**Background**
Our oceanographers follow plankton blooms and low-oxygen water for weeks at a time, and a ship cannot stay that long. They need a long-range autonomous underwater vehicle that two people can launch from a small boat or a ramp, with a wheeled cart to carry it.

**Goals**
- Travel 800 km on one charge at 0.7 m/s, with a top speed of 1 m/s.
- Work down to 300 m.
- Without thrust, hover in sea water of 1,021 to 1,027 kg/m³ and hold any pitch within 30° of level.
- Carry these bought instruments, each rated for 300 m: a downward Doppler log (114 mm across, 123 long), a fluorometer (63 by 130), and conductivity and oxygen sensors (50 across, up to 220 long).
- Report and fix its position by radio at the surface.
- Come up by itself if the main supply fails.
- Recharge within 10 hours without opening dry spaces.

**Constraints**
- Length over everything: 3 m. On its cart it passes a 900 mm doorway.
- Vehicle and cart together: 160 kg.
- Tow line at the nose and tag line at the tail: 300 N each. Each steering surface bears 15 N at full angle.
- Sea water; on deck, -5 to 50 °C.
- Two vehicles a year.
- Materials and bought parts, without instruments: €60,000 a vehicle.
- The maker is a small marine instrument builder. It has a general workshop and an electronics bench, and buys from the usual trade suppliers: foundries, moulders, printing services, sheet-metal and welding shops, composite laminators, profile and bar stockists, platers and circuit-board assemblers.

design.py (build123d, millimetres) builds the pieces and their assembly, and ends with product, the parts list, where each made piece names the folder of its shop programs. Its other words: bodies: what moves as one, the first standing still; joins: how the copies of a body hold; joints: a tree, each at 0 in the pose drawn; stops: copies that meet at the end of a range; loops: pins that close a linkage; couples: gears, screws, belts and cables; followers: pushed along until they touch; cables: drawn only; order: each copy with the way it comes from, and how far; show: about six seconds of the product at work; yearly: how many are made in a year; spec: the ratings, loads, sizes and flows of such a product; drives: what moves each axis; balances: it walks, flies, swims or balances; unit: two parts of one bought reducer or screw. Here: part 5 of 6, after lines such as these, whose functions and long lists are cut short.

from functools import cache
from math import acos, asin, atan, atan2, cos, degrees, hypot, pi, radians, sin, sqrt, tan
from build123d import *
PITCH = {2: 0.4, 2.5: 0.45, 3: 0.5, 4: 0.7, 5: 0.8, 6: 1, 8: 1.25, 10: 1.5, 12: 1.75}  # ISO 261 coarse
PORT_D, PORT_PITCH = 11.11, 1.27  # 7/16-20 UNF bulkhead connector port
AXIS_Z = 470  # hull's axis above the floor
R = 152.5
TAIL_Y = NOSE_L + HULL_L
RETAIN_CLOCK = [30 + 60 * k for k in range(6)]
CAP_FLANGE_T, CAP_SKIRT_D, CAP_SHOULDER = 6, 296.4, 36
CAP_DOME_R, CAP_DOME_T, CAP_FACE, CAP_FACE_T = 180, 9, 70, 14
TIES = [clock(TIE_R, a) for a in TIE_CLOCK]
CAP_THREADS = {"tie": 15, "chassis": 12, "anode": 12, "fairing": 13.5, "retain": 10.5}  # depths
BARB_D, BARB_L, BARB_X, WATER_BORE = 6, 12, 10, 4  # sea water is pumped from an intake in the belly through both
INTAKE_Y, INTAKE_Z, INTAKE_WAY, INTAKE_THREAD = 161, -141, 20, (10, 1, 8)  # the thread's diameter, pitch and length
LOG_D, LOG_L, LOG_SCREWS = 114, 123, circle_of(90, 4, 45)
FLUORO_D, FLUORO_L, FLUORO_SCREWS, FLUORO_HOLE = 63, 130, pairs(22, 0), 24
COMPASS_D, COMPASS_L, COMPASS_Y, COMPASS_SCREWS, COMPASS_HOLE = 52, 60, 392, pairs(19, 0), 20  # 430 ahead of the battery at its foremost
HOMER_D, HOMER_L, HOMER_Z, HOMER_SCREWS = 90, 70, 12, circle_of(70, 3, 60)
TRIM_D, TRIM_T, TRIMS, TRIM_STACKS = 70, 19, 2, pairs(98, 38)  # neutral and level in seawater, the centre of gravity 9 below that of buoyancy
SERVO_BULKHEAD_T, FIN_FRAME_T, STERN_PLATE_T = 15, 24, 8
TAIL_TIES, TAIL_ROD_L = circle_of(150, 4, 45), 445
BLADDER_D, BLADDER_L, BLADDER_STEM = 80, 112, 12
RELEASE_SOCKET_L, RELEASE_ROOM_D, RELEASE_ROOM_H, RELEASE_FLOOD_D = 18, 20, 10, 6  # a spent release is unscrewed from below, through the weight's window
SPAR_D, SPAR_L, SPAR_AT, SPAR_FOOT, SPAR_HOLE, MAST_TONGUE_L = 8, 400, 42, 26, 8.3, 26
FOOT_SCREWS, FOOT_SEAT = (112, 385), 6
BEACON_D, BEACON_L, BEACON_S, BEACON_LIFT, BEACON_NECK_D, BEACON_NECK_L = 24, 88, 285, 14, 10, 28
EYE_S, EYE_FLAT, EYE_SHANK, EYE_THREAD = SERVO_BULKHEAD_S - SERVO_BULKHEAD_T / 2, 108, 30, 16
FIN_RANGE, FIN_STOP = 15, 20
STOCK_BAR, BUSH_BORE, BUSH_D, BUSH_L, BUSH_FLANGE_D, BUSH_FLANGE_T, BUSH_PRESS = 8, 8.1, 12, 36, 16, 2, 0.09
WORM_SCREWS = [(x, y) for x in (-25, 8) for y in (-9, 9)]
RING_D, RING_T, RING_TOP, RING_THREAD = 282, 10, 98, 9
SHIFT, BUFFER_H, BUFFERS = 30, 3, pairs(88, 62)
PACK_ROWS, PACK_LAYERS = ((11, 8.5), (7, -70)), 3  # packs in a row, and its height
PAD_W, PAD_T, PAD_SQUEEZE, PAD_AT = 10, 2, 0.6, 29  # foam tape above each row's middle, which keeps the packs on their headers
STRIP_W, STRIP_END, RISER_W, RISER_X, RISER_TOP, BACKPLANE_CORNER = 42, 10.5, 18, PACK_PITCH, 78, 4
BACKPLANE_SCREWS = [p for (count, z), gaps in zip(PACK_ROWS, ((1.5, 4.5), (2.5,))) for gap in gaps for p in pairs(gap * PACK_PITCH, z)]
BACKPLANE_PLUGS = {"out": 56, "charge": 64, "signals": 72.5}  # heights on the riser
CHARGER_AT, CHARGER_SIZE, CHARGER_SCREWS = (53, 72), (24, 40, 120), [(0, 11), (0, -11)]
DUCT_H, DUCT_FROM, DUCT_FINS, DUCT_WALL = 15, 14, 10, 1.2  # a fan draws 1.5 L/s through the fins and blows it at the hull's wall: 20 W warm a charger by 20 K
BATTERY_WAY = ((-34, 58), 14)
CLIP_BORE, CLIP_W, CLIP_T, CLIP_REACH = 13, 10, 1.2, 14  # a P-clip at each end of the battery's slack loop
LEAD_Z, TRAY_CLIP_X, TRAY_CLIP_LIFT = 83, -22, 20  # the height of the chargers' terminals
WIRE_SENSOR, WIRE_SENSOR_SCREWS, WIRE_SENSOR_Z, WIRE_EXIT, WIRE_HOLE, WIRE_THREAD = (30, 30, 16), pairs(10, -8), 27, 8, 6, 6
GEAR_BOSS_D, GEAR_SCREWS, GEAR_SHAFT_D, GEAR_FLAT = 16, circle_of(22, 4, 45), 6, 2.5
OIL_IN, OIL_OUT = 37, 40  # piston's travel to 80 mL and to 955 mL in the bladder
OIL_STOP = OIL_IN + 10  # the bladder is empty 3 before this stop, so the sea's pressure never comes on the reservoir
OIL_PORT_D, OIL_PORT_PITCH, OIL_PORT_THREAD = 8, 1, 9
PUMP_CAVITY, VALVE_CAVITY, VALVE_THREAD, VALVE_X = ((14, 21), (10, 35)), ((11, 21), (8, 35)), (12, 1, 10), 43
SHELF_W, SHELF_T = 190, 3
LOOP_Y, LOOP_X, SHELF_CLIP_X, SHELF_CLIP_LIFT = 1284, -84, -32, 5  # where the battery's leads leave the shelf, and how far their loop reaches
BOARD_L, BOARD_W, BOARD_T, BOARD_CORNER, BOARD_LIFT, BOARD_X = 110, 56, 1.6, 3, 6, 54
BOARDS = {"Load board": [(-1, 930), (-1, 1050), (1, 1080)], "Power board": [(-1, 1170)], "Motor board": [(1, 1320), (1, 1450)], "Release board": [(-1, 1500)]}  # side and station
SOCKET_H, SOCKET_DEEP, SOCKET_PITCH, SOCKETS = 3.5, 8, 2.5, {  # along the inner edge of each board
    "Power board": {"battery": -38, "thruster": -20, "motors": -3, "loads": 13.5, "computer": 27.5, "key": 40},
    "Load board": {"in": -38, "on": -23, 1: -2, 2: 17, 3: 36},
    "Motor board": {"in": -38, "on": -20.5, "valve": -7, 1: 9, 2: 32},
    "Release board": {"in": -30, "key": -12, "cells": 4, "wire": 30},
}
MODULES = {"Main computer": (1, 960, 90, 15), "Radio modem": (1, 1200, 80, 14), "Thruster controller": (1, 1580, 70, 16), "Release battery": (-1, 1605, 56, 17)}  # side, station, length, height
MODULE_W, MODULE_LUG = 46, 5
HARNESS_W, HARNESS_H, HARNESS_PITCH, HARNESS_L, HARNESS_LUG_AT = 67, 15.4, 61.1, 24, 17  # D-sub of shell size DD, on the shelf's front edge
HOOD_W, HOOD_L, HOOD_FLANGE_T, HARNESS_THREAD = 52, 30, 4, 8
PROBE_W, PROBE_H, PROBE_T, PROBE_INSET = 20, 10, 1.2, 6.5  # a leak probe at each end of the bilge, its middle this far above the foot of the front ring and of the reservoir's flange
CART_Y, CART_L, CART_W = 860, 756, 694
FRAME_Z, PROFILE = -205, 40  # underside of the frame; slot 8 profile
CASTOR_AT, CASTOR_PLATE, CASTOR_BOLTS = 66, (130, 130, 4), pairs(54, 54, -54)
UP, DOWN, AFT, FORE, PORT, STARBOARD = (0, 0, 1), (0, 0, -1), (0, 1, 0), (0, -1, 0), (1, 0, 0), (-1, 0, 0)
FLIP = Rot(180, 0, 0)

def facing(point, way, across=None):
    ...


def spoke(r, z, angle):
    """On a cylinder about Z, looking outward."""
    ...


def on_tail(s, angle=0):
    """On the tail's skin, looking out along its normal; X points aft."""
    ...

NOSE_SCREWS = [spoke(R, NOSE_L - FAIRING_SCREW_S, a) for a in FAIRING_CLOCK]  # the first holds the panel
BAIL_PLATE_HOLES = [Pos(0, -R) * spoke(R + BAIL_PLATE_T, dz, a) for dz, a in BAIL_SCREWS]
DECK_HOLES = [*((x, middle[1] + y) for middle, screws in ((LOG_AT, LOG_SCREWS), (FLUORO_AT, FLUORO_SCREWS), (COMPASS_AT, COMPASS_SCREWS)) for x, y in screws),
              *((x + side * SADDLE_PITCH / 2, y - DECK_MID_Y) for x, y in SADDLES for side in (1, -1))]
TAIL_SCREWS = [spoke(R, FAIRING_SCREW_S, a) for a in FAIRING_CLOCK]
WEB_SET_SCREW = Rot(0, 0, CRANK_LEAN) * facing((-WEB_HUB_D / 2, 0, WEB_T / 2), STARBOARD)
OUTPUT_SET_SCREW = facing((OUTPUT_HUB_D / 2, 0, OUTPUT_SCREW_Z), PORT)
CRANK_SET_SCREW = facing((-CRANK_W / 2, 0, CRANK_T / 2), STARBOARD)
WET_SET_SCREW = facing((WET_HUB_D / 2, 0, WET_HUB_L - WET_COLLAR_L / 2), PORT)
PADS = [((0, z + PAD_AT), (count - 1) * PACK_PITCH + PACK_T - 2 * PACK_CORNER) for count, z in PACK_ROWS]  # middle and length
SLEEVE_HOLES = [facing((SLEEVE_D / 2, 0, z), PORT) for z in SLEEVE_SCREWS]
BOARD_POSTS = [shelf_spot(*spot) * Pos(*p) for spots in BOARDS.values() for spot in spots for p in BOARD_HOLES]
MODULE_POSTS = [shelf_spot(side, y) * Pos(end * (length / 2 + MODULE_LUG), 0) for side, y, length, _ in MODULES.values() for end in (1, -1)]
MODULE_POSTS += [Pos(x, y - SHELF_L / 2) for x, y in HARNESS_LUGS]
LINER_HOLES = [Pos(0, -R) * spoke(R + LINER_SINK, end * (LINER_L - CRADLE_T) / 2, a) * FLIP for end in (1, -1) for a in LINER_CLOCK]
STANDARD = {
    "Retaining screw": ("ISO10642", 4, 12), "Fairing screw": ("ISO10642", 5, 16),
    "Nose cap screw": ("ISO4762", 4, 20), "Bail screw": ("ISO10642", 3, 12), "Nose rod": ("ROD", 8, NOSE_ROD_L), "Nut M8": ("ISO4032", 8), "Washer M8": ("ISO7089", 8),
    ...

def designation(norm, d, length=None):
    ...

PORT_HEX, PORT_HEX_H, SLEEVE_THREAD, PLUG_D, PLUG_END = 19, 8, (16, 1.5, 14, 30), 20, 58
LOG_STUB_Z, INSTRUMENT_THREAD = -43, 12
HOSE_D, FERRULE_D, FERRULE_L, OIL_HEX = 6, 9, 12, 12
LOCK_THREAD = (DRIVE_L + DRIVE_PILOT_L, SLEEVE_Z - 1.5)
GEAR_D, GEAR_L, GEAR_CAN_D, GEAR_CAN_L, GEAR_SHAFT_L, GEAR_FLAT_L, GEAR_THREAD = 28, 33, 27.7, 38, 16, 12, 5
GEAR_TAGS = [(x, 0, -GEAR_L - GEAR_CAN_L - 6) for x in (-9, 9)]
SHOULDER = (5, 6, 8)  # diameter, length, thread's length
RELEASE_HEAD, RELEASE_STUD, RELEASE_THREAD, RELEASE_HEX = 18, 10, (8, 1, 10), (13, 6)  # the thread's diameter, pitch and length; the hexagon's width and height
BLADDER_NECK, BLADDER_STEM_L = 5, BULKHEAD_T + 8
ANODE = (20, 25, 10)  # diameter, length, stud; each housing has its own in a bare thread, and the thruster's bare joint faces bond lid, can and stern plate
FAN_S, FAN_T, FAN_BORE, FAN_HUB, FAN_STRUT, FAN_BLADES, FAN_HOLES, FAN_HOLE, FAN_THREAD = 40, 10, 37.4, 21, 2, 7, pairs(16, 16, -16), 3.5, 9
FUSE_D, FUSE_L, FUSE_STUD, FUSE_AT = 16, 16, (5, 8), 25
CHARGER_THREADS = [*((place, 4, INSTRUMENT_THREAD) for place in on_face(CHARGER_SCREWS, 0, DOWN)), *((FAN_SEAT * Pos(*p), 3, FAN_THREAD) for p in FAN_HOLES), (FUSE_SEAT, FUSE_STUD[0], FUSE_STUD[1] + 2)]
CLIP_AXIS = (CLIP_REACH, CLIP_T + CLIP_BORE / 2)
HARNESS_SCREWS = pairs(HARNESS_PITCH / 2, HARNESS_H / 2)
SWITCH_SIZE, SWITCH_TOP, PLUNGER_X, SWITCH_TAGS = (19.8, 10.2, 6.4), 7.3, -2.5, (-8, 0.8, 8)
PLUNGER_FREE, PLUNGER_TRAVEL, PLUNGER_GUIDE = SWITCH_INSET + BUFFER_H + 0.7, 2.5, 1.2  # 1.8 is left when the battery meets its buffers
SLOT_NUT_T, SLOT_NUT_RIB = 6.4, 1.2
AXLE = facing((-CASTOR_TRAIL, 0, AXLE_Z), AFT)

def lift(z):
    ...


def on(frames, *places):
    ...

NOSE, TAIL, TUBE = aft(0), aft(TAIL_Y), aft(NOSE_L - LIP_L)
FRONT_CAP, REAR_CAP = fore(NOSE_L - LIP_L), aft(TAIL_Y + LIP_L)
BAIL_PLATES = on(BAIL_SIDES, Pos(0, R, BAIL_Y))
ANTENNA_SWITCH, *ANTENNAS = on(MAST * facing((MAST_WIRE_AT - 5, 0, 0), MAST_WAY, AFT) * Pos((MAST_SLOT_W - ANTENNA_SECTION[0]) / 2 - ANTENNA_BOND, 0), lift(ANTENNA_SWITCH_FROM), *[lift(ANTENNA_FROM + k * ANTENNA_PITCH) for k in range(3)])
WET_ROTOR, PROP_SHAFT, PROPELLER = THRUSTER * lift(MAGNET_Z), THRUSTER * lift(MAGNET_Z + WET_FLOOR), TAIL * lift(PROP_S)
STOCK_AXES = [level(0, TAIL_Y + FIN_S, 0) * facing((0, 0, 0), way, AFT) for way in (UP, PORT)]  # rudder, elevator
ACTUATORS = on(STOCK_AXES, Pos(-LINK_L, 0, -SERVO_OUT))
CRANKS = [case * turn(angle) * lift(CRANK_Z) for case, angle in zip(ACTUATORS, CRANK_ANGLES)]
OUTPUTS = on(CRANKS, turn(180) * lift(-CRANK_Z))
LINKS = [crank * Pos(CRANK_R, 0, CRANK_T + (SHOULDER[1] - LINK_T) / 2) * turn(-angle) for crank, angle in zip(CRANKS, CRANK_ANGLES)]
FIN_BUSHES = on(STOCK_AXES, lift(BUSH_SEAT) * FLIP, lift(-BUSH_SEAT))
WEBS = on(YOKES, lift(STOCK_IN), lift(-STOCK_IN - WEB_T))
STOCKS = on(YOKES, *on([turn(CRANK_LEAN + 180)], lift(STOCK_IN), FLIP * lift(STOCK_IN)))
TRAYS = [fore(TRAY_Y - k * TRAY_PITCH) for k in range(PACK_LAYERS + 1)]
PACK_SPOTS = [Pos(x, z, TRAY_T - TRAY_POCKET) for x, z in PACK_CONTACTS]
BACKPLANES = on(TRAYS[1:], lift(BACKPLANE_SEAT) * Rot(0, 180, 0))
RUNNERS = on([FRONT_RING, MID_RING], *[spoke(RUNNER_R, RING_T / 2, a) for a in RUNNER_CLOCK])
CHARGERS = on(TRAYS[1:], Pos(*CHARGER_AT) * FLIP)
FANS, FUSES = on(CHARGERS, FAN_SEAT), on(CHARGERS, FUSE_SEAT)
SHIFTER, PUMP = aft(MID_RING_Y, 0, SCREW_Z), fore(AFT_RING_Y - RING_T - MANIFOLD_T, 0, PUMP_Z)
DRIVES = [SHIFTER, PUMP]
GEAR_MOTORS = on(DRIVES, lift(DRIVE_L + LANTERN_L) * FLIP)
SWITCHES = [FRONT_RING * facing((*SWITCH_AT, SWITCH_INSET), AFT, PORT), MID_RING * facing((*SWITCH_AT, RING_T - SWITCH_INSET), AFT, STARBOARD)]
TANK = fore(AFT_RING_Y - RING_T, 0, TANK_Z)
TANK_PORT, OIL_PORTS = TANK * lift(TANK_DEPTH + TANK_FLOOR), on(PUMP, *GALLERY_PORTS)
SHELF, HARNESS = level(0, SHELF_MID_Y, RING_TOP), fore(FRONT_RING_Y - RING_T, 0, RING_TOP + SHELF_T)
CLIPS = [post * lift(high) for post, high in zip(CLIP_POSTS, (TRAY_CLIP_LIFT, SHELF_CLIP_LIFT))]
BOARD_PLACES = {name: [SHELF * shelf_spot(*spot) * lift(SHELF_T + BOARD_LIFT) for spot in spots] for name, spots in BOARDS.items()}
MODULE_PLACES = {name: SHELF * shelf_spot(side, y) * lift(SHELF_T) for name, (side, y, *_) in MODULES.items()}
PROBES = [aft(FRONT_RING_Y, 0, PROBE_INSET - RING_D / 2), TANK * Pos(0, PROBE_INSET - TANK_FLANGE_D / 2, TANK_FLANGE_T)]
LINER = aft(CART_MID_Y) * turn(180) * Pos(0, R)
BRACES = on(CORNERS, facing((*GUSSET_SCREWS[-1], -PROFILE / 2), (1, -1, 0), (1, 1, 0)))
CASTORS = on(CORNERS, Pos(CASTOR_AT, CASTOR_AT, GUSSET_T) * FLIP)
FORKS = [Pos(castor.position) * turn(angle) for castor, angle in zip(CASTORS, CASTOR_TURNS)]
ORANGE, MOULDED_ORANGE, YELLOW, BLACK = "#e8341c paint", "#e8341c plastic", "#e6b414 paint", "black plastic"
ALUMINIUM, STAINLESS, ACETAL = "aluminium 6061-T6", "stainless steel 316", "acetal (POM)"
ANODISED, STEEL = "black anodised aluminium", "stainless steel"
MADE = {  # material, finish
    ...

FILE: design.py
    "Barrier cup": (ACETAL, "white plastic"), "Wet hub": (STAINLESS, STEEL), "Stern tube": (ACETAL, BLACK),
    "Front ring": (ALUMINIUM, "aluminium"), "Mid ring": (ALUMINIUM, "aluminium"), "Aft ring": (ALUMINIUM, "aluminium"), "Stay": (ALUMINIUM, "aluminium"), "Rail": (ALUMINIUM, ANODISED),
    "Battery tray": ("PC V0", "grey plastic"), "Bearing block": (ALUMINIUM, "aluminium"), "Bearing sleeve": (STAINLESS, STEEL), "Lantern": (ALUMINIUM, "aluminium"), "Coupling": (STAINLESS, STEEL),
    "Reservoir": (ALUMINIUM, "aluminium"), "Piston": (ACETAL, "white plastic"), "Manifold": (ALUMINIUM, "aluminium"), "Shelf": ("aluminium 5052-H32", "aluminium"),
    **{name: ("FR4", "green") for name in (*BOARDS, "Angle board")},
    "Cart side": ("HDPE", BLACK), "Cradle": ("HDPE", BLACK), "Cradle sleeve": (ALUMINIUM, ANODISED), "Liner": ("ABS", BLACK), "Gusset": (ALUMINIUM, ANODISED),
    **{name: ("aluminium 6063-T6", "aluminium") for name in ("Long rail", "Cross rail", "Brace")},
    **{name: (STAINLESS, STEEL) for name in ("Frame sleeve", "Tail sleeve", "Fin frame sleeve", "Ring post")}, "Intake holder": (ACETAL, BLACK), "Backplane": ("FR4", "green"),
    "Tray spacer": (ALUMINIUM, "aluminium"), "Bearing retainer": (ALUMINIUM, "aluminium"),
}


def thread(male, d, start, end, at=(0, 0), pitch=None):
    return {"male": male, "d": d, "pitch": pitch or PITCH[d], "from": [*at, start], "to": [*at, end]}


def feet(points, d, depth):
    return [thread(False, d, 0, depth, at) for at in points]


def tapped_at(place, d, depth):
    return {**thread(False, d, 0, depth), **{end: [round(v, 2) for v in (place * lift(z)).position] for end, z in (("from", 0), ("to", -depth))}}


def unit(name, material, finish, grams, *threads):
    return {"bought": name, "material": material, "finish": finish, "grams": grams, **({"threads": list(threads)} if threads else {})}


IN_PORT = thread(True, PORT_D, 0, -CAP_FACE_T, pitch=PORT_PITCH)
IN_OIL_PORT = thread(True, OIL_PORT_D, 0, 2 - OIL_PORT_THREAD, pitch=OIL_PORT_PITCH)
IN_CAVITY = thread(True, VALVE_THREAD[0], 0, 2 - VALVE_THREAD[2], pitch=VALVE_THREAD[1])
IN_INTAKE = thread(True, INTAKE_THREAD[0], 0, -INTAKE_THREAD[2], pitch=INTAKE_THREAD[1])
SLEEVE_ON, SLEEVE_IN = (thread(male, SLEEVE_THREAD[0], *SLEEVE_THREAD[2:], pitch=SLEEVE_THREAD[1]) for male in (True, False))
WORM_MOTOR, TORQUE_MOTOR = "self-locking worm gear motor, 12 V 0.3 A, 3 rpm, 1.5 N m", "frameless brushless motor 60 x 10, 20 poles, 14 V 5.5 A, 0.5 N m, Hall sensors"
SHIFTER_MOTOR, PUMP_MOTOR = "gear motor 28 mm, 100:1, 12 V 0.8 A, 60 rpm, 0.6 N m", "gear motor 28 mm, 19:1, 12 V 1.8 A, 300 rpm, 0.4 N m"
MAGNET_SET = "magnetic coupling, matched eight-pole rings 44 x 36 and 26 x 18, 25 long, the inner one potted, slips at 1.25 N m"
LEAD_SCREW, OIL_PUMP = "lead screw Tr12 x 2 with machined end and flanged bronze nut", "cartridge piston pump 0.6 mL a turn, 7 MPa, with check valve"
FAN = "ball-bearing fan 12 V 1 W, 40 square and 10 thick, 11 m3/h in free air"
MICROSWITCH, CASTOR, LASHING = "microswitch 20 x 10, 5 A, with an overtravel plunger of 2.5 mm", "swivel castor with pneumatic tyre 200 x 74 and side brake, 100 kg", "lashing strap 20 mm with cam buckle and eyelet ends"

BOUGHT = {
    "Bulkhead connector": unit("wet-mate bulkhead connector 7/16-20, 8 poles, 10 A, with face O-ring", "brass and neoprene", "brass", 45, IN_PORT, SLEEVE_ON),
    "Charging connector": unit("wet-mate bulkhead connector 7/16-20, 4 poles, 25 A, with face O-ring", "brass and neoprene", "brass", 45, IN_PORT, SLEEVE_ON),
    "Cable plug": unit("wet-mate cable plug, keyed, 8 poles, 10 A, with locking sleeve", "acetal", BLACK, 25, SLEEVE_IN),
    "Coaxial connector": unit("underwater coaxial bulkhead connector 7/16-20, 50 ohm, to 3 GHz, with face O-ring", "brass and neoprene", "brass", 45, IN_PORT, SLEEVE_ON),
    "Coaxial plug": unit("underwater coaxial plug, 50 ohm, crimped on the cable, with locking sleeve", "acetal", BLACK, 25, SLEEVE_IN),
    "Key switch": unit("sealed two-pole reed switch 7/16-20, 0.5 A, no wet contacts, with face O-ring", "brass", "brass", 45, IN_PORT, SLEEVE_ON),
    "Power key": unit("magnet key for the reed switch, with locking sleeve", "acetal", "red plastic", 25, SLEEVE_IN),
    "Hull O-ring": unit("O-ring 279 x 3.53, nitrile", "rubber NBR", "black rubber", 11),
    "Dummy plug": unit("wet-mate dummy plug with locking sleeve", "acetal", BLACK, 25, SLEEVE_IN),
    "Depth gauge": unit("pressure transmitter 0 to 50 bar, 12 V, 7/16-20, flat shoulder for a bonded seal", STAINLESS, STEEL, 80, IN_PORT),
    "Vacuum port": unit("vacuum port with sealing cap, 7/16-20, flat shoulder for a bonded seal", STAINLESS, STEEL, 35, IN_PORT),
    "Hull relief valve": unit("pressure relief valve 0.7 bar, 7/16-20, flat shoulder for a bonded seal", STAINLESS, STEEL, 60, IN_PORT),
    "Oil feed-through": unit("bulkhead union 7/16-20, flat shoulder for a bonded seal, compression ends for 6 mm braided hose, 20 MPa", STAINLESS, STEEL, 32, IN_PORT),
    "Port seal": unit("bonded seal 7/16 in, 11.7 x 19 x 2, stainless ring with nitrile lip, 400 bar", STAINLESS, STEEL, 2),
    "Anode": unit("zinc anode 20 x 25 with M6 stud", "zinc", "zinc", 57, thread(True, 6, 0, -ANODE[2])),
    "Doppler log": unit("Doppler velocity log 600 kHz, 12 V 2 W, 300 m", "acetal", BLACK, 1900, *feet(LOG_SCREWS, 5, INSTRUMENT_THREAD)),

    "Fluorometer": unit("chlorophyll fluorometer, 12 V 0.8 W, 300 m", "acetal", BLACK, 500, *feet(FLUORO_SCREWS, 5, INSTRUMENT_THREAD)),
    "Compass": unit("underwater compass and attitude sensor, 12 V 0.3 W, 300 m", "acetal", BLACK, 150, *feet(COMPASS_SCREWS, 5, INSTRUMENT_THREAD)),
    "Salinity sensor": unit("conductivity and temperature sensor with its own pump, 10 mL/s, 12 V 0.5 W, 300 m", "titanium", "titanium", 800),
    "Oxygen sensor": unit("oxygen optode with flow-through cap, 12 V 0.2 W, 300 m", "titanium", "titanium", 500),
    "Intake strainer": unit("screw-in intake strainer M10 x 1", "acetal", BLACK, 4, IN_INTAKE),
    "Hose barb": unit("hose barb M10 x 1 for 6 mm hose", "acetal", BLACK, 2, IN_INTAKE),
    "Homing transducer": unit("directional acoustic transponder, 12 V 2 W, 300 m", "polyurethane", BLACK, 900, *feet(HOMER_SCREWS, 5, INSTRUMENT_THREAD)),
    "Daylight sensor": unit("underwater daylight sensor, 12 V 0.1 W", "acetal", BLACK, 60),
    "Bladder": unit("oil bladder 1 L, nitrile, M12 stem with anti-extrusion screen and compression end", "rubber NBR", "black rubber", 90, thread(True, BLADDER_STEM, 0, -BLADDER_STEM_L)),
    "Release socket": unit("wet-mate socket for a burn-wire release, 2 poles, M12 body, with lead", "acetal", BLACK, 20, thread(True, 12, 0, -RELEASE_SOCKET_L),
                           thread(False, RELEASE_THREAD[0], -RELEASE_SOCKET_L, RELEASE_THREAD[2] + 2 - RELEASE_SOCKET_L, pitch=RELEASE_THREAD[1])),
    "Burn-wire release": unit("screw-in burn-wire release 12 V 1 A with its own cathode, M8 x 1 plug, M6 stud", "acetal", BLACK, 10, thread(True, RELEASE_THREAD[0], 0, -RELEASE_THREAD[2], pitch=RELEASE_THREAD[1]),
                              thread(True, 6, RELEASE_ROOM_H, RELEASE_ROOM_H + RELEASE_STUD)),
    "Antenna": unit("potted antenna element for satellite, cellular or position band", "epoxy", BLACK, 15),
    "Antenna switch": unit("potted three-way antenna switch with position-band amplifier, 50 ohm, fed and switched through its coaxial cable", "epoxy", BLACK, 6),
    "Mast spar": unit("pultruded glass-epoxy rod 8 x 400", "glass-epoxy", "white plastic", 40),
    "Rivet nut": unit("blind rivet nut M5, flat head, sheet 3-5.5, stainless", STAINLESS, STEEL, 2.2, thread(False, 5, -9, -14.5)),
    "Beacon": unit("self-contained locating beacon 24 x 116 with its own cell", "acetal", BLACK, 70),
    "Tag-line eye": unit("eye bolt DIN580 M8 with 30 mm shank, stainless", STAINLESS, STEEL, 52, thread(True, 8, 0, -EYE_SHANK)),
    "Shoulder screw": unit("shoulder screw 5 x 6, M4, stainless", STAINLESS, STEEL, 3.4, thread(True, 4, -2, -SHOULDER[2])),
    "Case O-ring": unit("O-ring 91 x 2, nitrile", "rubber NBR", "black rubber", 1.1),
    "Worm gear motor": unit(WORM_MOTOR, "zinc alloy", "zinc alloy", 147, *feet(WORM_SCREWS, 3, -GEAR_THREAD)),
    "Worm gear motor shaft": unit(WORM_MOTOR, "steel", "steel", 8.6),
    **{f"Bearing {size} {ring} ring": {"bought": f"BEARING {size}"} for size in (608, 688) for ring in ("inner", "outer")},
    "Shim ring": unit("shim ring 8 x 10 x 0.5, stainless", STAINLESS, STEEL, 0.1), "E-clip": {"bought": "DIN6799 6", "material": "spring steel", "finish": "bright steel"},
    "Wave washer": {**unit("wave spring washer for bearing 608, 21.6 x 17.8 x 0.3, 30 N", "spring steel", "bright steel", 0.28), "flexible": True},
    "Thruster stator": unit(TORQUE_MOTOR, "laminated silicon steel", "steel", 68), "Thruster windings": unit(TORQUE_MOTOR, "copper, potted", "copper", 70),
    "Thruster Hall board": unit(TORQUE_MOTOR, "glass-epoxy board", "green", 2.4), "Thruster rotor": unit(TORQUE_MOTOR, "steel ring with neodymium magnets", "nickel", 54),
    "Outer magnet": unit(MAGNET_SET, "neodymium", "nickel", 94), "Inner magnet": unit(MAGNET_SET, "neodymium", BLACK, 51),
    "Limit switch": unit(MICROSWITCH, "pbt", BLACK, 1.6), "Limit switch plunger": unit(MICROSWITCH, "pbt", "red plastic", 0.02),
    "Battery pack": unit("smart lithium-ion pack 14.4 V 6.8 Ah, 8 A, five-blade contact, with protection and thermistor", "PC-ABS", "blue plastic", 435),
    "Slider": unit("flanged polymer bush 16 x 18 x 17", "acetal", "yellow plastic", 1.6),
    "Pack header": unit("five-blade header for a smart pack, 5 mm pitch, 7 A, with solder pins", "brass", "brass", 1.5),
    "Charger": unit("smart pack controller and charger for 18 packs, 14.4 V 15 A, RS-485, 48 V charge input with fuse and blocking diode, finned case with 12 V fan output", "aluminium", "aluminium", 240,
                    *[tapped_at(*hole) for hole in CHARGER_THREADS]),
    "Fan frame": unit(FAN, "pbt, glass-filled", BLACK, 9.9), "Fan rotor": unit(FAN, "pbt, glass-filled, on a steel ring magnet", "dark grey plastic", 6.8),
    "Battery fuse": unit("terminal fuse 30 A, 58 V, 2 kA breaking, M5 stud, with insulating cap", "PBT", "red plastic", 15, thread(True, FUSE_STUD[0], 0, -FUSE_STUD[1])),
    **{f"{name} pad": unit(f"self-adhesive foam tape {PAD_W} x {PAD_T}, {length:g} long", "EPDM foam", "black rubber", round(length / 300, 1)) for name, (_, length) in zip(("Long", "Short"), PADS)},
    "Cable clip": unit("nylon P-clip 13 mm, 10 wide, M4, black", "PA6", BLACK, 1.1),
    **{f"{name} clip spacer": unit(f"aluminium round spacer M4 x {high}, plain, outside 8", "aluminium", "aluminium", high / 10) for name, high in (("Tray", TRAY_CLIP_LIFT), ("Shelf", SHELF_CLIP_LIFT))},
    "Grommet": {**unit("rubber grommet for a 40 mm hole, 40 x 32, 3 mm panel", "rubber EPDM", "black rubber", 5.5), "flexible": True},
    "Lead screw": unit(LEAD_SCREW, "steel C45", "steel", 95, thread(True, 8, *LOCK_THREAD)), "Lead nut": unit(LEAD_SCREW, "phosphor bronze", "bronze", 85),
    "Shifter motor": unit(SHIFTER_MOTOR, "steel and zinc", "steel", 171, *feet(GEAR_SCREWS, 3, -GEAR_THREAD)), "Shifter motor shaft": unit(SHIFTER_MOTOR, "steel C45", "steel", 5.3),
    "Pump motor": unit(PUMP_MOTOR, "steel and zinc", "steel", 171, *feet(GEAR_SCREWS, 3, -GEAR_THREAD)), "Pump motor shaft": unit(PUMP_MOTOR, "steel C45", "steel", 5.3),
    "Draw-wire sensor": unit("draw-wire potentiometer 150 mm, 5 k, with eyelet", "PBT", BLACK, 25, *feet(WIRE_SENSOR_SCREWS, 3, 8)),
    "Pump": unit(OIL_PUMP, "steel", "steel", 330), "Pump shaft": unit(OIL_PUMP, "steel", "steel", 7),
    "Return valve": unit("solenoid cartridge valve M12 x 1, 2/2, 0.5 mm orifice, shut without current, 12 V 6 W, 7 MPa", "steel", "blackened steel", 110, IN_CAVITY),
    "Oil relief valve": unit("relief cartridge valve M12 x 1, 5 MPa", "steel", "steel", 55, IN_CAVITY),
    "Hose fitting": unit("compression fitting M8 x 1 with seal, for 6 mm braided hose, 20 MPa", "brass", "brass", 9, IN_OIL_PORT),
    "Gallery plug": unit("hexagon plug M8 x 1 with seal", "brass", "brass", 9, IN_OIL_PORT),
    "Oil filter": unit("screw-in oil filter M8 x 1, 40 micron, compression end for 6 mm hose", "brass", "brass", 15, IN_OIL_PORT),
    "Standoff": unit("brass standoff M3 x 6, male-female", "brass", "brass", 1.4, thread(True, 3, 0, -6), thread(False, 3, BOARD_LIFT, 1.5)),
    "Main computer": unit("embedded computer module, 9 to 18 V 1 W, with humidity and hull pressure sensors and two leak probe inputs", "aluminium", "aluminium", 90),
    "Leak probe": unit("self-adhesive water leak probe 20 x 10, two gold-plated electrodes, with lead", "glass-epoxy board", "green", 0.5),
    "Radio modem": unit("satellite, cellular and position modem, 12 V 2 W", "aluminium", "aluminium", 85),
    "Thruster controller": unit("brushless motor controller 10 to 28 V, 8 A, 16 A peak, Hall inputs", "aluminium", "blue anodised aluminium", 70),
    "Release battery": unit("primary lithium battery 12 V 1.5 Ah with fuse", "ABS", BLACK, 75),
    "Harness socket": unit("D-sub socket 36W4, 32 signal and 4 power contacts, in a housing with feet", "PBT", BLACK, 40, *feet(HARNESS_SCREWS, 3, -HARNESS_THREAD)),
    "Harness plug": unit("D-sub plug 36W4 with side-entry hood", "PBT", "grey plastic", 45),
    "Slot nut": unit("T-slot nut for profile, slot 8, M6, steel", "mild steel", "zinc steel", 13.8, thread(False, 6, SLOT_NUT_RIB, -SLOT_NUT_T)),
    "Castor plate": unit(CASTOR, "steel", "zinc steel", 480), "Castor fork": unit(CASTOR, "steel", "zinc steel", 950),
    "Castor rim": unit(CASTOR, "steel", "zinc steel", 380), "Castor tyre": unit(CASTOR, "rubber", "black rubber", 620),
    "Strap": unit(LASHING, "polyester webbing", "black fabric", 30), "Strap buckle": unit(LASHING, "zinc alloy", "blackened steel", 55),
}
SOFT_NORMS = {"ORING": ("rubber NBR", "black rubber"), "FOOT": ("rubber", "black rubber"), "NYLON": ("PA6", "white plastic"), "MAGNET": ("neodymium", "nickel")}

PIECES = {  # screws, nuts and set screws go in with a medium thread locker, or a nylon patch where they meet plastics
    **{name: {"folder": name.lower().replace(" ", "_"), "material": material, "finish": finish} for name, (material, finish) in MADE.items()},
    **{name: {"bought": designation(*size), **dict(zip(("material", "finish"), SOFT_NORMS.get(size[0], (STAINLESS, STEEL))))} for name, size in STANDARD.items()},
    **BOUGHT,
}
PIECES["Angle magnet"] |= {"bought": "diametrically magnetised disc magnet 6 x 3, N35H", "grams": 0.64}
PIECES["Ring runner"] |= {"material": "PA6", "finish": "white plastic"}
PIECES["End cap"]["threads"] = [thread(False, 8, CAP_SHOULDER, CAP_SHOULDER - CAP_THREADS["tie"], at) for at in TIES]
PIECES["Stern plate"]["threads"] = feet(TAIL_TIES, 6, STERN_PLATE_T)


def some(name, first, last=None):
    return [f"{name}-{k}" for k in range(first, (last or first) + 1)]


def one(*names):
    return [f"{name}-1" for name in names]


def nth(k, *names, count=1):
    """The k-th set of each of these pieces."""
    return [copy for name in names for copy in some(name, count * k + 1, count * (k + 1))]


def point(place):
    return [round(v, 2) for v in place.position]


def axis(place, sign=1):
    return [round(sign * v, 4) for v in place.z_axis.direction]


STEERING = ("rudder", "elevator")
PACK_COUNT = len(PACK_SPOTS)
BODIES = {
    "hull": one("Hull tube"),
    "battery": [*some("Battery tray", 1, 4), *some("Battery pack", 1, PACK_LAYERS * PACK_COUNT), *some("Battery rod", 1, 4), *some("Washer M6", 5, 12), *some("Nut M6", 5, 12), *some("Slider", 1, 8),
                *some("Tray spacer", 1, 12), *nth(0, "Long pad", "Short pad", "Fan frame", "Battery fuse", count=PACK_LAYERS), *some("Fan screw", 1, 12), *one("Cable clip", "Tray clip spacer", "Tray clip screw"),
                *some("Backplane", 1, PACK_LAYERS), *some("Pack header", 1, PACK_LAYERS * PACK_COUNT), *some("Backplane screw", 1, PACK_LAYERS * len(BACKPLANE_SCREWS)), *some("Charger", 1, 3), *some("Charger screw", 1, 6), *one("Lead nut", "Wire anchor"), *some("Lead nut screw", 1, 4)],
    "shifter screw": [*one("Lead screw", "Bearing sleeve", "Lock nut", "Coupling", "Shifter motor shaft"), *some("Bearing 608 inner ring", 3, 4), *some("Coupling set screw", 1, 2)],
    "pump rotor": [*one("Pump shaft", "Pump motor shaft"), "Coupling-2", *some("Coupling set screw", 3, 4)],
    "piston": [*one("Piston", "Piston O-ring"), "Wire anchor-2"],
    "propeller": [*one("Propeller", "Propeller pin", "Propeller screw", "Propeller shaft", "Wet hub", "Wet set screw", "Inner magnet"),  # two rotors, which only the magnets' field joins
                  *one("Outer magnet", "Magnet bell", "Bell pin", "Bell screw", "Dry shaft", "Thruster rotor"), *some("Bearing 608 inner ring", 1, 2)],
    "fore plunger": ["Limit switch plunger-1"], "aft plunger": ["Limit switch plunger-2"],
}
for k, name in enumerate(STEERING):
    BODIES[name] = [*nth(k, "Fin", "Stock", "Web", "Web set screw", count=2), *nth(k, "Crank pin")]
    BODIES[f"{name} crank"] = [*nth(k, "Crank", "Shoulder screw", "Crank set screw", "Output shaft", "Output set screw", "Worm gear motor shaft", "Bearing 688 inner ring", "Shim ring", "E-clip", "Angle magnet"), *nth(k, "Shaft O-ring", count=2)]
    BODIES[f"{name} link"] = nth(k, "Link")
for k in range(PACK_LAYERS):
    BODIES[f"fan {k + 1}"] = nth(k, "Fan rotor")
for k in range(4):
    BODIES[f"fork {k + 1}"], BODIES[f"wheel {k + 1}"] = nth(k, "Castor fork"), nth(k, "Castor rim", "Castor tyre")


def joint(name, kind, place, on="hull", **more):
    return {"name": name, "type": kind, "on": on, "moves": name, "at": point(place), "axis": axis(place), **more}


JOINTS = [
    joint("propeller", "hinge", PROPELLER * FLIP),  # positive is ahead
    *[joint(name, "hinge", place, range=[-FIN_RANGE, FIN_RANGE]) for name, place in zip(STEERING, STOCK_AXES)],
    *[joint(f"{name} crank", "hinge", place) for name, place in zip(STEERING, CRANKS)],
    *[joint(f"{name} link", "hinge", place, f"{name} crank") for name, place in zip(STEERING, LINKS)],
    joint("battery", "slide", TRAYS[0], range=[-SHIFT, SHIFT]),
    *[joint(f"fan {k + 1}", "hinge", place, "battery") for k, place in enumerate(FANS)],  # they run only while the packs charge
    joint("shifter screw", "hinge", SHIFTER),
    joint("pump rotor", "hinge", PUMP),
    joint("piston", "slide", TANK, range=[-OIL_STOP, OIL_OUT], holds_by="load"),  # the oil moves it, a millimetre to 19 turns of the pump
    *[joint(f"{name} plunger", "slide", place * facing((PLUNGER_X, PLUNGER_FREE, SWITCH_SIZE[2] / 2), FORE), range=[0, PLUNGER_TRAVEL]) for name, place in zip(("fore", "aft"), SWITCHES)],
    *[joint(f"fork {k + 1}", "hinge", place) for k, place in enumerate(FORKS)],
    *[joint(f"wheel {k + 1}", "hinge", place * AXLE, f"fork {k + 1}") for k, place in enumerate(FORKS)],
]


def joined(kind, *pairs_of_lists):
    return [[a, b, kind] for first, second in pairs_of_lists for a, b in zip(first, second * len(first) if len(second) == 1 else second)]


def twice(names):
    return [name for name in names for _ in range(2)]


JOINS = [
    *joined("weld", (some("Bail plate", 1, 2), one("Bail"))),
    *joined("press", (some("Bush", 1, 4), one("Fin frame")), (some("Bush", 5, 6), one("Stern tube")),
            (some("Stop pin", 1, 4), twice(some("Actuator head", 1, 2))), (some("Slider", 1, 8), twice(some("Battery tray", 1, 4))),
            (some("Bearing 688 inner ring", 1, 2), some("Output shaft", 1, 2)),
            (some("Bearing 608 outer ring", 3, 4), one("Bearing block")), (some("Bearing 608 inner ring", 1, 2), one("Dry shaft"))),
    *joined("glue", ([*some("Antenna", 1, 3), *one("Antenna switch", "Mast spar")], one("Mast"))),  # the mast's slot is potted full with epoxy
    *joined("glue", (one("Beacon"), one("Mast foot"))),  # bedded in sealant that peels off
    *joined("glue", (some("Fin", 1, 4), some("Stock", 1, 4)), (some("Web", 1, 4), twice(some("Crank pin", 1, 2))), (one("Mast", "Mast spar"), one("Mast foot")),
            (one("Thruster stator"), one("Thruster can")), (one("Thruster rotor"), one("Dry shaft")), (one("Outer magnet"), one("Magnet bell")), (one("Inner magnet"), one("Wet hub")),
            (some("Angle magnet", 1, 2), some("Worm gear motor shaft", 1, 2)), (some("Buffer", 1, 4), twice(one("Front ring", "Mid ring"))),
            (some("Long pad", 1, 3), some("Battery tray", 1, 3)), (some("Short pad", 1, 3), some("Battery tray", 1, 3)), (some("Leak probe", 1, 2), one("Front ring", "Reservoir"))),
    *joined("solder", *[(nth(k, "Pack header", count=PACK_COUNT), nth(k, "Backplane")) for k in range(PACK_LAYERS)]),
    *joined("crimp", (some("Rivet nut", 1, 2), one("Tail fairing"))),
    *joined("clamp", (some("Saddle", 1, 4), twice(one("Salinity sensor", "Oxygen sensor")))),
    *joined("tie", (one("Strap"), one("Hull tube"))),  # drawn tight by its cam buckle
]


def put(names, way=None, travel=60, **more):
    return {"put": [names] if isinstance(names, str) else names, **({"from": list(way), "travel": travel} if way else {}), **more}


def singly(name, first, places, travel=40):
    """Each copy comes in along its own axis."""
    return [put(f"{name}-{first + k}", axis(place), travel) for k, place in enumerate(places)]


def group(name, *steps):
    return {"group": name, "steps": list(steps)}


def drive_steps(k, motor, way):
    """Coupling, lantern and gear motor onto the shifter's bearing block or onto the pump."""
    back = [-v for v in way]
    return [group(f"{motor} drive", put(one(motor, f"{motor} shaft")), put(nth(k, "Lantern"), back), put(nth(k, "Gear motor screw", count=4), back)),
            put(nth(k, "Coupling"), way), put(f"@{motor} drive", way, 150), put(nth(k, "Drive screw", count=4), way, 150),
            put(nth(k, "Coupling set screw", count=2), axis(DRIVES[k] * SLEEVE_HOLES[0]), 30)]


def actuator_steps(k):
    out, back = axis(ACTUATORS[k]), axis(ACTUATORS[k], -1)
    return [
        group(f"{STEERING[k]} output", put(nth(k, "Output shaft")), put(nth(k, "Bearing retainer"), out), put(nth(k, "Bearing 688 inner ring", "Bearing 688 outer ring"), out),  # pressed on the bench, by the inner ring
              put(nth(k, "Shim ring"), out), put(nth(k, "E-clip"), axis(OUTPUTS[k] * OUTPUT_SET_SCREW, -1), 15), *[put(ring, out) for ring in nth(k, "Shaft O-ring", count=2)]),
        group(f"{STEERING[k]} motor", put(nth(k, "Worm gear motor", "Worm gear motor shaft")), put(nth(k, "Angle magnet"), back), put(nth(k, "Motor plate"), out), put(nth(k, "Worm motor screw", count=4), out),
              put(f"@{STEERING[k]} output", out), put(nth(k, "Output set screw"), axis(OUTPUTS[k] * OUTPUT_SET_SCREW))),
        group(f"{STEERING[k]} actuator", put(nth(k, "Actuator case")), put([f"Bulkhead connector-{11 + k}", f"Anode-{4 + k}"], FORE), put(nth(k, "Angle board washer", count=2), out), put(nth(k, "Angle board"), out),
              put(nth(k, "Angle board screw", count=2), out), put(nth(k, "Case O-ring"), out), put(f"@{STEERING[k]} motor", out), put(nth(k, "Actuator head"), out), put(nth(k, "Case screw", count=6), out),
              put(nth(k, "Stop pin", count=2), out), put(nth(k, "Thrust washer"), out), put(nth(k, "Crank"), out), put(nth(k, "Crank set screw"), axis(CRANKS[k] * CRANK_SET_SCREW))),
        group(f"{STEERING[k]} yoke", put(nth(k, "Crank pin")), put(nth(k, "Link"), back, 80), put(f"Web-{2 * k + 1}", out), put(f"Web-{2 * k + 2}", back)),
    ]


def tray_steps(k):
    """A tray with all that is fixed to it; the aft one is 0."""
    steps = [put(nth(k, "Battery tray")), put(nth(k, "Slider", count=2), FORE if k else AFT)]
    if k < PACK_LAYERS:
        steps += [put(nth(k, "Long pad", "Short pad"), FORE)]
    if k:
        steps += [group(f"backplane {k}", put(nth(k - 1, "Backplane")), put(nth(k - 1, "Pack header", count=PACK_COUNT), AFT)), put(f"@backplane {k}", AFT),
                  put(nth(k - 1, "Backplane screw", count=len(BACKPLANE_SCREWS)), AFT), put(nth(k - 1, "Charger"), AFT), put(nth(k - 1, "Charger screw", count=2), FORE),
                  put(nth(k - 1, "Fan frame", "Fan rotor"), PORT), put(nth(k - 1, "Fan screw", count=4), PORT), put(nth(k - 1, "Battery fuse"), STARBOARD, 15)]
    if k == 1:
        steps += [put(copy, AFT) for copy in one("Tray clip spacer", "Cable clip", "Tray clip screw")]
    if k == 0:
        steps += [put("Wire anchor-1", AFT), put("Lead nut-1", FORE), put(some("Lead nut screw", 1, 4), FORE)]
    return group(f"tray {k + 1}", *steps)


def layer_steps(k):
    """The stack stands on its fore tray. Each pack is plugged in by itself, in sight; the next tray comes down the rods on to their plain ends."""
    return [put(nth(k, "Battery pack", count=PACK_COUNT), AFT, 520), put(nth(k, "Tray spacer", count=4), AFT, 520), put(f"@tray {k + 1}", AFT, 520)]


def corner_steps(k):
    return [put(nth(k, "Gusset"), DOWN), put(nth(k, "Gusset screw", count=4), DOWN),
            put(nth(k, "Castor plate", "Castor fork", "Castor rim", "Castor tyre"), DOWN, 250),
            *[put(bolt, path=[[0, 0, -14], list(8 * (CASTORS[k] * Pos(*p)).position - 8 * CASTORS[k].position)]) for bolt, p in zip(nth(k, "Castor bolt", count=4), CASTOR_BOLTS)]]


def rail_steps(rail, way, *nuts):
    """Its slot nuts slide in from one end."""
    return group(rail, put(rail), put([f"Slot nut-{k}" for k in nuts], way, CART_L + PROFILE))


ORDER = [
    put("End cap-2"),
    put(some("Port seal", 2, 5), AFT), put([*some("Bulkhead connector", 7, 10), *one("Coaxial connector", "Depth gauge", "Oil feed-through"), *some("Hull relief valve", 1, 2), "Anode-2"], AFT),
    put("Hull O-ring-4", FORE), put("Hull O-ring-3", FORE),
    group("pump", put(one("Pump", "Pump shaft")), put("Pump O-ring-1", AFT), put("Pump nose O-ring-1", AFT)),
    *[group(valve, put(one(valve)), put(nth(k, "Valve O-ring"), AFT), put(nth(k, "Valve nose O-ring"), AFT)) for k, valve in enumerate(("Return valve", "Oil relief valve"))],
    group("pump block", put("Manifold-1"), *singly("Hose fitting", 1, OIL_PORTS[:1]), *singly("Gallery plug", 1, OIL_PORTS[1:3]), *singly("Oil filter", 1, OIL_PORTS[3:]),
          put("@pump", FORE), *drive_steps(1, "Pump motor", FORE), put("@Return valve", FORE, 200), put("@Oil relief valve", FORE, 200)),
    group("reservoir", put("Piston-1"), put("Wire anchor-2", AFT), put("Piston O-ring-1", FORE), put("Reservoir-1", FORE, 150), put("Hose fitting-2", FORE)),
    group("aft bay", put("Aft ring-1"), put("Draw-wire sensor-2", AFT), put(some("Wire sensor screw", 3, 4), FORE), put("@reservoir", FORE), put(some("Reservoir screw", 1, 4), FORE, 150), put("Leak probe-2", FORE, 150),
          put("@pump block", FORE, 200), put(some("Manifold screw", 1, 4), AFT), put(some("Stay", 1, 2), FORE), put(some("Rail screw", 1, 2), AFT)),
    put("@aft bay", FORE), put(some("Chassis screw", 1, 4), FORE, 300), put(some("Rail stud", 1, 2), FORE),
    group("shifter bearing", put("Bearing block-1"), put(nth(2, "Bearing 608 inner ring", "Bearing 608 outer ring"), FORE), put("Bearing sleeve-1", AFT), put(nth(3, "Bearing 608 inner ring", "Bearing 608 outer ring"), AFT),
          put("Lead screw-1", FORE), put("Lock nut-1", AFT)),
    group("shifter", put("Mid ring-1"), *singly("Ring runner", 5, RUNNERS[4:]), put("Draw-wire sensor-1", AFT), put(some("Wire sensor screw", 1, 2), FORE), put(some("Buffer", 3, 4), FORE),
          put(nth(1, "Limit switch", "Limit switch plunger"), UP), put(some("Switch screw", 3, 4), UP), put("@shifter bearing", AFT, 130), *drive_steps(0, "Shifter motor", AFT)),
    put("@shifter", FORE, 200), put(some("Rail", 1, 2), FORE),
    *[tray_steps(k) for k in range(PACK_LAYERS + 1)],
    group("battery", put("@tray 4"), put(some("Battery rod", 1, 4), FORE, 520), put(some("Washer M6", 9, 12), FORE), put(some("Nut M6", 9, 12), FORE),
          *[step for k in reversed(range(PACK_LAYERS)) for step in layer_steps(k)], put(some("Washer M6", 5, 8), AFT), put(some("Nut M6", 5, 8), AFT)),
    put("@battery", FORE, 560),
    group("front ring", put("Front ring-1"), *singly("Ring runner", 1, RUNNERS[:4]), put([*some("Buffer", 1, 2), "Leak probe-1"], AFT), put(nth(0, "Limit switch", "Limit switch plunger"), UP), put(some("Switch screw", 1, 2), UP)),
    put("@front ring", FORE), put(some("Rail screw", 3, 4), FORE),
    group("shelf", put("Shelf-1"), put("Grommet-1", UP)), put("@shelf", UP), put(some("Shelf screw", 1, 6), UP), put(some("Standoff", 1, len(BOARD_POSTS)), UP),
    put("Shelf clip spacer-1", UP), put("Cable clip-2", UP), put("Shelf clip screw-1", UP),
    put([*(copy for name, spots in BOARDS.items() for copy in some(name, 1, len(spots))), *one(*MODULES, "Harness socket")], UP), put(some("Board screw", 1, len(BOARD_POSTS + MODULE_POSTS)), UP),
    put("Hull tube-1", FORE, 950), *singly("Retaining screw", 7, on(REAR_CAP, *[spoke(R, 0, a) for a in RETAIN_CLOCK])),
    put("Harness plug-1", FORE), put(some("Harness screw", 1, 2), FORE),  # it hangs on the front cap's service loop
    group("front cap", put("End cap-1"), put("Port seal-1", FORE), put([*some("Bulkhead connector", 1, 6), *one("Key switch", "Charging connector", "Vacuum port", "Anode")], FORE),
          put("Hull O-ring-2", AFT), put("Hull O-ring-1", AFT)),
    put("@front cap", FORE), *singly("Retaining screw", 1, on(FRONT_CAP, *[spoke(R, 0, a) for a in RETAIN_CLOCK])),
    put([*some("Cable plug", 1, 6), *one("Power key", "Dummy plug")], FORE), put(some("Cable plug", 7, 10), AFT),
    # tail
    group("dry rotor", put("Dry shaft-1"), put("Thruster rotor-1", AFT), put(nth(0, "Bearing 608 inner ring", "Bearing 608 outer ring"), FORE), put(nth(1, "Bearing 608 inner ring", "Bearing 608 outer ring"), AFT),
          put("Bell pin-1", PORT)),
    group("bell", put("Magnet bell-1"), put("Outer magnet-1", AFT)),
    group("wet rotor", put("Wet hub-1"), put("Inner magnet-1", FORE), put("Propeller shaft-1", AFT), put("Wet set screw-1", axis(WET_ROTOR * WET_SET_SCREW))),
    group("stern tube", put("Stern tube-1"), put("Bush-5", FORE), put("Bush-6", AFT)),
    group("cup", put("Barrier cup-1"), put("Cup O-ring-1", FORE)),
    group("lid", put("Thruster lid-1"), put("Lid O-ring-1", AFT), put("Wave washer-1", AFT), put(["Bulkhead connector-13", "Anode-6"], FORE), put("Cable plug-13", FORE)),
    group("thruster", put("Thruster can-1"), put(one("Thruster stator", "Thruster windings", "Thruster Hall board"), FORE), put("@dry rotor", FORE, 90), put("@lid", FORE), put("@bell", AFT, 80), put("Bell screw-1", AFT),
          put("@cup", AFT), put("@wet rotor", AFT), put("@stern tube", AFT, 180), put(some("Thruster screw", 5, 8), AFT, 160)),
    *actuator_steps(0), *actuator_steps(1),
    group("fin frame", put("Fin frame-1"), put(some("Fin frame sleeve", 1, 4), FORE), put("@elevator yoke", FORE, 200), put("@rudder yoke", FORE, 200),
          *[put(f"Bush-{k + 1}", axis(place, -1), BUSH_L + 10) for k, place in enumerate(FIN_BUSHES)]),
    group("steering", put("Actuator bulkhead-1"), put("@rudder actuator", FORE, 150), put("@elevator actuator", FORE, 150), put([*some("Actuator screw", 1, 4), "Anode-3"], AFT), put(some("Cable plug", 11, 12), FORE)),
    group("drop holder", put("Drop holder-1"), put("Release socket-1", UP)),
    group("bladder", put("Tail bulkhead-1"), put([*some("Frame sleeve", 13, 16), *some("Tail sleeve", 1, 4)], FORE), put("Bladder-1", AFT), put("Bladder nut-1", FORE),
          put("Bladder cage-1", AFT, 160), put(some("Cage screw", 1, 3), AFT, 160), put("@drop holder", FORE), put(some("Drop holder screw", 1, 2), AFT)),
    group("tail frame", put("Stern plate-1"), put("@thruster", AFT, 80), put(some("Thruster screw", 1, 4), FORE), put(some("Tail rod", 1, 4), FORE), put(some("Stern spacer", 1, 4), FORE, 450),
          put(some("Washer M6", 17, 20), FORE, 450), put("@fin frame", FORE, 450), put(some("Washer M6", 21, 24), FORE, 450), put(some("Link spacer", 1, 4), FORE, 450), put("@steering", FORE, 450),
          put("Shoulder screw-1", UP, 30), put("Shoulder screw-2", PORT, 30), put(some("Bladder spacer", 1, 4), FORE, 300), *[put(foam, FORE, 300) for foam in (*some("Tail foam", 1, 2), "Wide foam-1")],
          put(some("Washer M6", 13, 16), FORE), put("@bladder", FORE, 180), put(some("Washer M6", 1, 4), FORE), put(some("Nut M6", 1, 4), FORE),
          put(some("Washer M8", 5, 8), AFT, 100), put(some("Washer M8", 9, 12), FORE), put(some("Tail spacer", 1, 4), FORE)),
    put("@tail frame", AFT, 200), put(some("Tail frame screw", 1, 4), AFT, 200),
    # nose
    put(some("Nose rod", 1, 4), FORE), put(some("Nose spacer", 1, 4), FORE, 640), put(some("Washer M8", 21, 24), FORE, 480),
    group("sensor deck", put("Sensor deck-1"), put([*one("Doppler log", "Fluorometer", "Compass"), *some("Saddle", 1, 4)], DOWN), put(some("Sensor screw", 1, len(DECK_HOLES)), UP),
          put(one("Salinity sensor", "Oxygen sensor"), FORE, 280), put(some("Saddle screw", 1, 2), PORT), put(some("Saddle screw", 3, 4), STARBOARD),
          put("Nose bulkhead-1", AFT), put(some("Frame sleeve", 1, 4), AFT), put(some("Deck screw", 1, 2), AFT)),
    put("@sensor deck", FORE, 480), put(some("Washer M8", 13, 16), FORE, 450), put(some("Bay spacer", 1, 4), FORE, 450), *[put(foam, FORE, 450) for foam in some("Nose foam", 1, 4)],
    put(some("Washer M8", 25, 28), FORE, 130), put("Nose bulkhead-2", FORE, 130), put(some("Frame sleeve", 5, 8), FORE, 130), put(some("Deck screw", 3, 4), FORE),
    *[put(nth(k, "Trim weight", count=2), FORE) for k in range(TRIMS)], put(some("Trim screw", 1, 2), FORE, 80),
    put(some("Washer M8", 17, 20), FORE, 110), put(some("Bow spacer", 1, 4), FORE, 110), put(some("Washer M8", 29, 32), FORE),
    group("bow", put("Fore bulkhead-1"), put(some("Frame sleeve", 9, 12), FORE), put(one("Homing transducer", "Light holder"), FORE), put([*some("Transducer screw", 1, 3), *some("Light holder screw", 1, 2)], AFT),
          put("Daylight sensor-1", UP), put("Light set screw-1", PORT), put("Intake holder-1", AFT), put(some("Intake screw", 1, 2), FORE), put("Hose barb-1", UP),
          put(some("Ring post", 1, 4), FORE), put(some("Washer M6", 25, 28), AFT), put(some("Nose ring screw", 1, 4), AFT), put("Nose ring-1", FORE)),
    put("@bow", FORE), put(some("Washer M8", 1, 4), FORE), put(some("Nut M8", 1, 4), FORE),
    # skin
    group("bail", put("Bail-1"), put(some("Bail plate", 1, 2), DOWN)),
    group("nose barrel", put("Nose barrel-1"), put("@bail", UP), put(some("Bail block", 1, 2), DOWN, 30), *singly("Bail screw", 1, on(BAIL_PLATES, *BAIL_PLATE_HOLES))),  # a hand holds each block through the mouth
    put("@nose barrel", FORE, 760), put("Top panel-1", UP), put("Nose cap-1", FORE), put(some("Nose cap screw", 1, 6), FORE), put("Intake strainer-1", DOWN),
    group("blade", put("Mast-1"), *[put(element, axis(ANTENNAS[0], -1), 400) for element in ["Antenna switch-1", *some("Antenna", 1, 3)][::-1]]),
    group("mast", put("Mast foot-1"), put("Beacon-1", axis(TAIL * on_tail(BEACON_S))), put("Mast spar-1", axis(ANTENNAS[0])), put("@blade", axis(ANTENNAS[0]), SPAR_L)),  # the lead goes through the foot bare
    group("tail fairing", put("Tail fairing-1"), *singly("Rivet nut", 1, [TAIL * on_tail(s) for s in FOOT_SCREWS]), put("@mast", UP), *singly("Foot screw", 1, [TAIL * on_tail(s) for s in FOOT_SCREWS])),
    put("Coaxial plug-1", AFT),  # on the lead's slack, with the fairing 250 short of home
    put("@tail fairing", AFT, 960), *singly("Fairing screw", 1, [*on(NOSE, *NOSE_SCREWS), *on(TAIL, *TAIL_SCREWS)]), put("Eye spacer-1", UP), put("Tag-line eye-1", UP),
    put("Burn-wire release-1", DOWN, 90), put("Drop weight-1", DOWN),
    *[step for k, place in enumerate(STOCKS) for step in (group(f"fin {k + 1}", put(nth(k, "Stock")), put(nth(k, "Fin"), axis(place), 100)), put(f"@fin {k + 1}", axis(place), 120))],
    *singly("Web set screw", 1, on(WEBS, WEB_SET_SCREW), 100),  # on a ball-ended key, while the actuators hold the yokes at zero
    put("Thrust washer-3", AFT), put("Propeller pin-1", PORT), put("Propeller-1", AFT), put("Propeller screw-1", AFT),
    # cart
    rail_steps("Long rail-1", AFT, 1, 2, 11, 25), rail_steps("Long rail-2", AFT, 7, 13, 14, 26), rail_steps("Cross rail-1", PORT, 3, 5, 6, *range(17, 21)), rail_steps("Cross rail-2", PORT, 9, 10, 15, *range(21, 25)),
    *[rail_steps(f"Brace-{k + 1}", axis(place), 4 * k + 4) for k, place in enumerate(BRACES)],
    group("cart", put("@Long rail-1"), put("@Cross rail-1", STARBOARD), put("@Cross rail-2", STARBOARD), put("@Long rail-2", STARBOARD), *[put(f"@{brace}", UP) for brace in some("Brace", 1, 4)],
          *[step for k in range(4) for step in corner_steps(k)],
          put("Cradle-1", FORE), put("Cradle-2", AFT), put(some("Cradle sleeve", 1, 4), FORE), put(some("Cradle sleeve", 5, 8), AFT),
          put(some("Cradle screw", 1, 4), FORE), put(some("Cradle screw", 5, 8), AFT), put("Cart side-1", PORT), put("Cart side-2", STARBOARD),
          put(some("Side screw", 1, 4), FORE), put(some("Side screw", 5, 8), AFT), put("Liner-1", UP, 200), *singly("Liner screw", 1, on(LINER, *LINER_HOLES))),
    put("@cart", DOWN, 1000), put(one("Strap", "Strap buckle"), UP, 400), put(some("Strap screw", 1, 2), UP),
]


def spot(x, y, z):
    return Vector(x, y, AXIS_Z + z)


def astern(x, s, z):
    return spot(x, TAIL_Y + s, z)


def at(place, *local):
    return (place * Pos(*local)).position


def lead(d, *corners, finish="black rubber", on=("hull", "hull")):
    """A cable through these corners, each rounded; on names the bodies of its two ends."""
    ways = [(b - a).normalized() for a, b in zip(corners, corners[1:])]
    through = [(corners[0], ways[0])]
    for corner, before, after in zip(corners[1:], ways, ways[1:]):
        back = BEND * d * tan(radians(before.get_angle(after)) / 2)
        through += [(p, way) for p, way in ((corner - before * back, before), (corner + after * back, after)) if (p - through[-1][0]).length > 1]
    through.append((corners[-1], ways[-1]))
    return {"d": d, "finish": finish, "through": [[on[k == len(through) - 1], [round(v, 2) for v in p], [round(v, 3) for v in way]] for k, (p, way) in enumerate(through)]}


BEND = 3.5  # cable diameters

def socket(name, copy, which, pin=0):
    """pin: pitches from the socket's middle."""
    return at(BOARD_PLACES[name][copy - 1], SOCKETS[name][which] + SOCKET_PITCH * pin, BOARD_W / 2 - SOCKET_DEEP, BOARD_T + SOCKET_H)


def terminal(name, along=0):
    return at(MODULE_PLACES[name], along, MODULE_W / 2, BOARD_LIFT + 2)


def trunk(d, start, lane, *onward):
    """From a socket into the harness that runs along the middle of the shelf, and on."""
    return lead(d, start, spot(lane[0], start.Y, lane[1]), *onward, finish="grey plastic")


def jumper(d, start, lane, end):
    return trunk(d, start, lane, spot(lane[0], end.Y, lane[1]), end)


def to_port(d, start, lane, port):
    """On into an end cap's dome, to the inner end of a connector."""
    bend = at(port, 0, 0, -CAP_FACE + 8)
    return trunk(d, start, lane, spot(lane[0], at(port, 0, 0, -CAP_FACE - 8).Y, lane[1]), bend, at(port, 0, 0, -CAP_FACE_T))


def to_harness(d, start, lane):
    """On to the back of the socket on the shelf's front edge."""
    back = at(HARNESS, 2 * lane[0], HARNESS_H / 2, -HARNESS_L)
    return trunk(d, start, lane, spot(lane[0], back.Y + 36, lane[1]), back + Vector(0, 12, 0), back)


def to_charger(d, beside, above, terminal_at, *corners):
    """Through the shelf's clip and grommet, round a slack loop and through the tray's clip to the aft charger. beside, above: its place in the clips."""
    y, z = LOOP_Y + beside, RING_TOP + SHELF_T + SHELF_CLIP_LIFT + CLIP_AXIS[1] + above
    x, low = LOOP_X - beside / 2, LEAD_Z + above
    clip = at(CLIPS[0], CLIP_REACH + above, 0, CLIP_AXIS[1] - beside)
    finish = "red plastic" if d > 3 else "grey plastic"
    fixed = lead(d, *corners, spot(corners[-1].X, y, z), spot(SHELF_CLIP_X - 15, y, z), spot(x, y, low), spot(x, y - 30, low), finish=finish)
    moving = lead(d, clip - Vector(20, 0, 0), clip + Vector(15, 0, 0), terminal_at - Vector(12, 0, 0), terminal_at, on=("battery", "battery"))
    return {**fixed, "through": fixed["through"] + moving["through"]}


def chained(d, beside, above, outs, ins):
    """From each charger through its tray to the next. beside, above: its place in the tray's hole."""
    x, z = BATTERY_WAY[0][0] - beside, BATTERY_WAY[0][1] + above
    return [lead(d, a, spot(x, a.Y, z), spot(x, (a.Y + b.Y) / 2, z), Vector(x, b.Y, b.Z), b, finish="red plastic" if d > 3 else "grey plastic", on=("battery", "battery"))
            for a, b in zip(outs, ins[1:])]


def wet(d, port, *onward):
    return lead(d, at(port, 0, 0, PLUG_END), at(port, 0, 0, PLUG_END + 20), *onward)


def to_plug(port):
    return at(port, 0, 0, PLUG_END + 22), at(port, 0, 0, PLUG_END)


def hose(*corners):
    return lead(HOSE_D, *corners, finish=STEEL)


def water_hose(*corners):
    return lead(BARB_D + 2, *corners, finish="clear")


LOAD_CHANNELS = [(1, 1, "light"), (1, 2, "homing"), (1, 3, "oxygen"), (2, 1, "log"), (2, 3, "compass"), (3, 2, "salinity"), (3, 1, "fluorometer")]
MOTOR_PINS = (3, 2)
CHARGER_FEED = [at(fuse, 0, 0, FUSE_L) for fuse in FUSES]
CHARGE_IN, CHARGER_DATA, CHARGE_ON, DATA_ON, CHARGER_ON = ([at(charger, -CHARGER_SIZE[0] / 2, CHARGER_AT[1] - z, along) for charger in CHARGERS]
                                                           for z, along in ((LEAD_Z - 2, 40), (LEAD_Z + 4, 40), (LEAD_Z - 2, 48), (LEAD_Z + 4, 48), (LEAD_Z, 60)))
PACK_LEAD, CHARGE_LEAD, DATA_LEAD = (8, 2.5, 0), (5, -4, 0), (3, -2, 4.3)  # diameter, and place beside and above the bundle's middle
LOOP_END = at(FRONT_CAP, 0, 0, 18)
PROBE_TAGS = [at(PROBES[0], 0, PROBE_H / 2, PROBE_T / 2), at(PROBES[1], PROBE_W / 2, 0, PROBE_T / 2)]
SHIFTER_TAGS, PUMP_TAGS = ([at(motor, *tag) for tag in GEAR_TAGS] for motor in GEAR_MOTORS)

# Supply rails
#   CHARGE 48 V, 17 A: charging connector -> harness -> clipped loop -> from charger to charger, on inputs of their own, whose diodes leave its pins dead. 45 A into the packs fills them in 8 hours.
#     A charger reaches each pack through a switch and a diode on the backplane, and runs its fan (12 V, 0.08 A) meanwhile. The 75 W that are lost warm the hull's air by 15 K.
#   PACK 14.4 V (12 to 16.8), 30 A: 54 packs, each with a 4 A fuse and a diode, so that none feeds another -> a 15 A fuse on each backplane -> three chargers,
#     each with a 30 A fuse on its output -> clipped loop -> power board, through an XT60 plug and a 30 A blade fuse.
#   BUS 14.4 V, 22 A at most: switched on the power board by the key switch's first pole. Pulling the key is the stop: it cuts every drive. Each branch has its own fuse:
#     thruster 10 A and motors 10 A on VH plugs of 10 A; loads 3 A and computer 1 A on XH plugs of 3 A.
#   12 V, 0.33 A: an isolated converter for each load channel.   5 V, 0.1 A: a regulator on each board.
#   RELEASE 12 V, 1 A: the release battery. The key switch's second pole arms it, and a latch keeps it armed if key, switch or lead fail: only a command given on deck lets it go.
#     It gives 25 microamperes while the bus lives, and nothing once it is disarmed. Both leads of the burn wire are switched, so it is dead until it is fired.
# Consumers. Boards, chargers and thruster controller hang on one RS-485 pair from the main computer, in the supply cables; what is wet has an isolated pair of its own.
#   thruster motor 5.5 A, limited to 10 A, and its Hall sensors: thruster controller -> rear cap -> thruster lid
#   shifter motor 0.8 A, limit switches and draw wire; pump motor 1.8 A, draw wire, return valve 0.5 A: motor board 1 (bridges limited to 2.9 A: 6.3 A at most, fused at 7 A)
#   rudder and elevator motors 0.3 A, 1.2 A stalled, and their angle boards: motor board 2 -> rear cap -> actuator cases
#   six nose sensors and the compass, which shares the fluorometer's eight poles, 2 W each at most: load boards 1 to 3 -> harness -> front cap
#   depth gauge in the rear cap, and modem: load boards 2 and 3
#   two leak probes in the bilge: a pair each to the main computer
#   antennas: modem -> 50 ohm coaxial cable -> rear cap -> antenna switch in the mast
CABLES = [
    # battery
    to_charger(*PACK_LEAD, CHARGER_FEED[0], socket("Power board", 1, "battery"), spot(2, socket("Power board", 1, "battery").Y, 114)),
    to_charger(*CHARGE_LEAD, CHARGE_IN[0], at(HARNESS, -4, 4, -HARNESS_L), spot(-4, 870, 105), spot(-4, 920, 112)),
    to_charger(*DATA_LEAD, CHARGER_DATA[0], terminal("Main computer", 10), spot(-8, terminal("Main computer", 10).Y, 108)),
    *chained(*PACK_LEAD, CHARGER_ON, CHARGER_FEED), *chained(*CHARGE_LEAD, CHARGE_ON, CHARGE_IN), *chained(*DATA_LEAD, DATA_ON, CHARGER_DATA),
    *[lead(d, at(board, -RISER_X, z, BOARD_T), at(board, -RISER_X, z, reach), at(charger, -CHARGER_SIZE[0] / 2, CHARGER_AT[1] - z, reach), finish="red plastic", on=("battery", "battery"))
      for board, charger in zip(BACKPLANES, CHARGERS) for z, d, reach in zip(BACKPLANE_PLUGS.values(), (5, 5, 3), (60, 45, 14))],
    *[lead(2, at(fan, FAN_S / 2, 0, FAN_T - 1), at(fan, 63, 0, FAN_T - 1), at(fan, 63, 0, -DUCT_H - 8), at(charger, CHARGER_SIZE[0] / 2 - 8, 0, CHARGER_SIZE[2]), finish="red plastic", on=("battery", "battery"))
      for fan, charger in zip(FANS, CHARGERS)],
    # bus
    to_harness(2, socket("Power board", 1, "key"), (-10, 104)), to_harness(2, socket("Release board", 1, "key"), (-13, 104)),
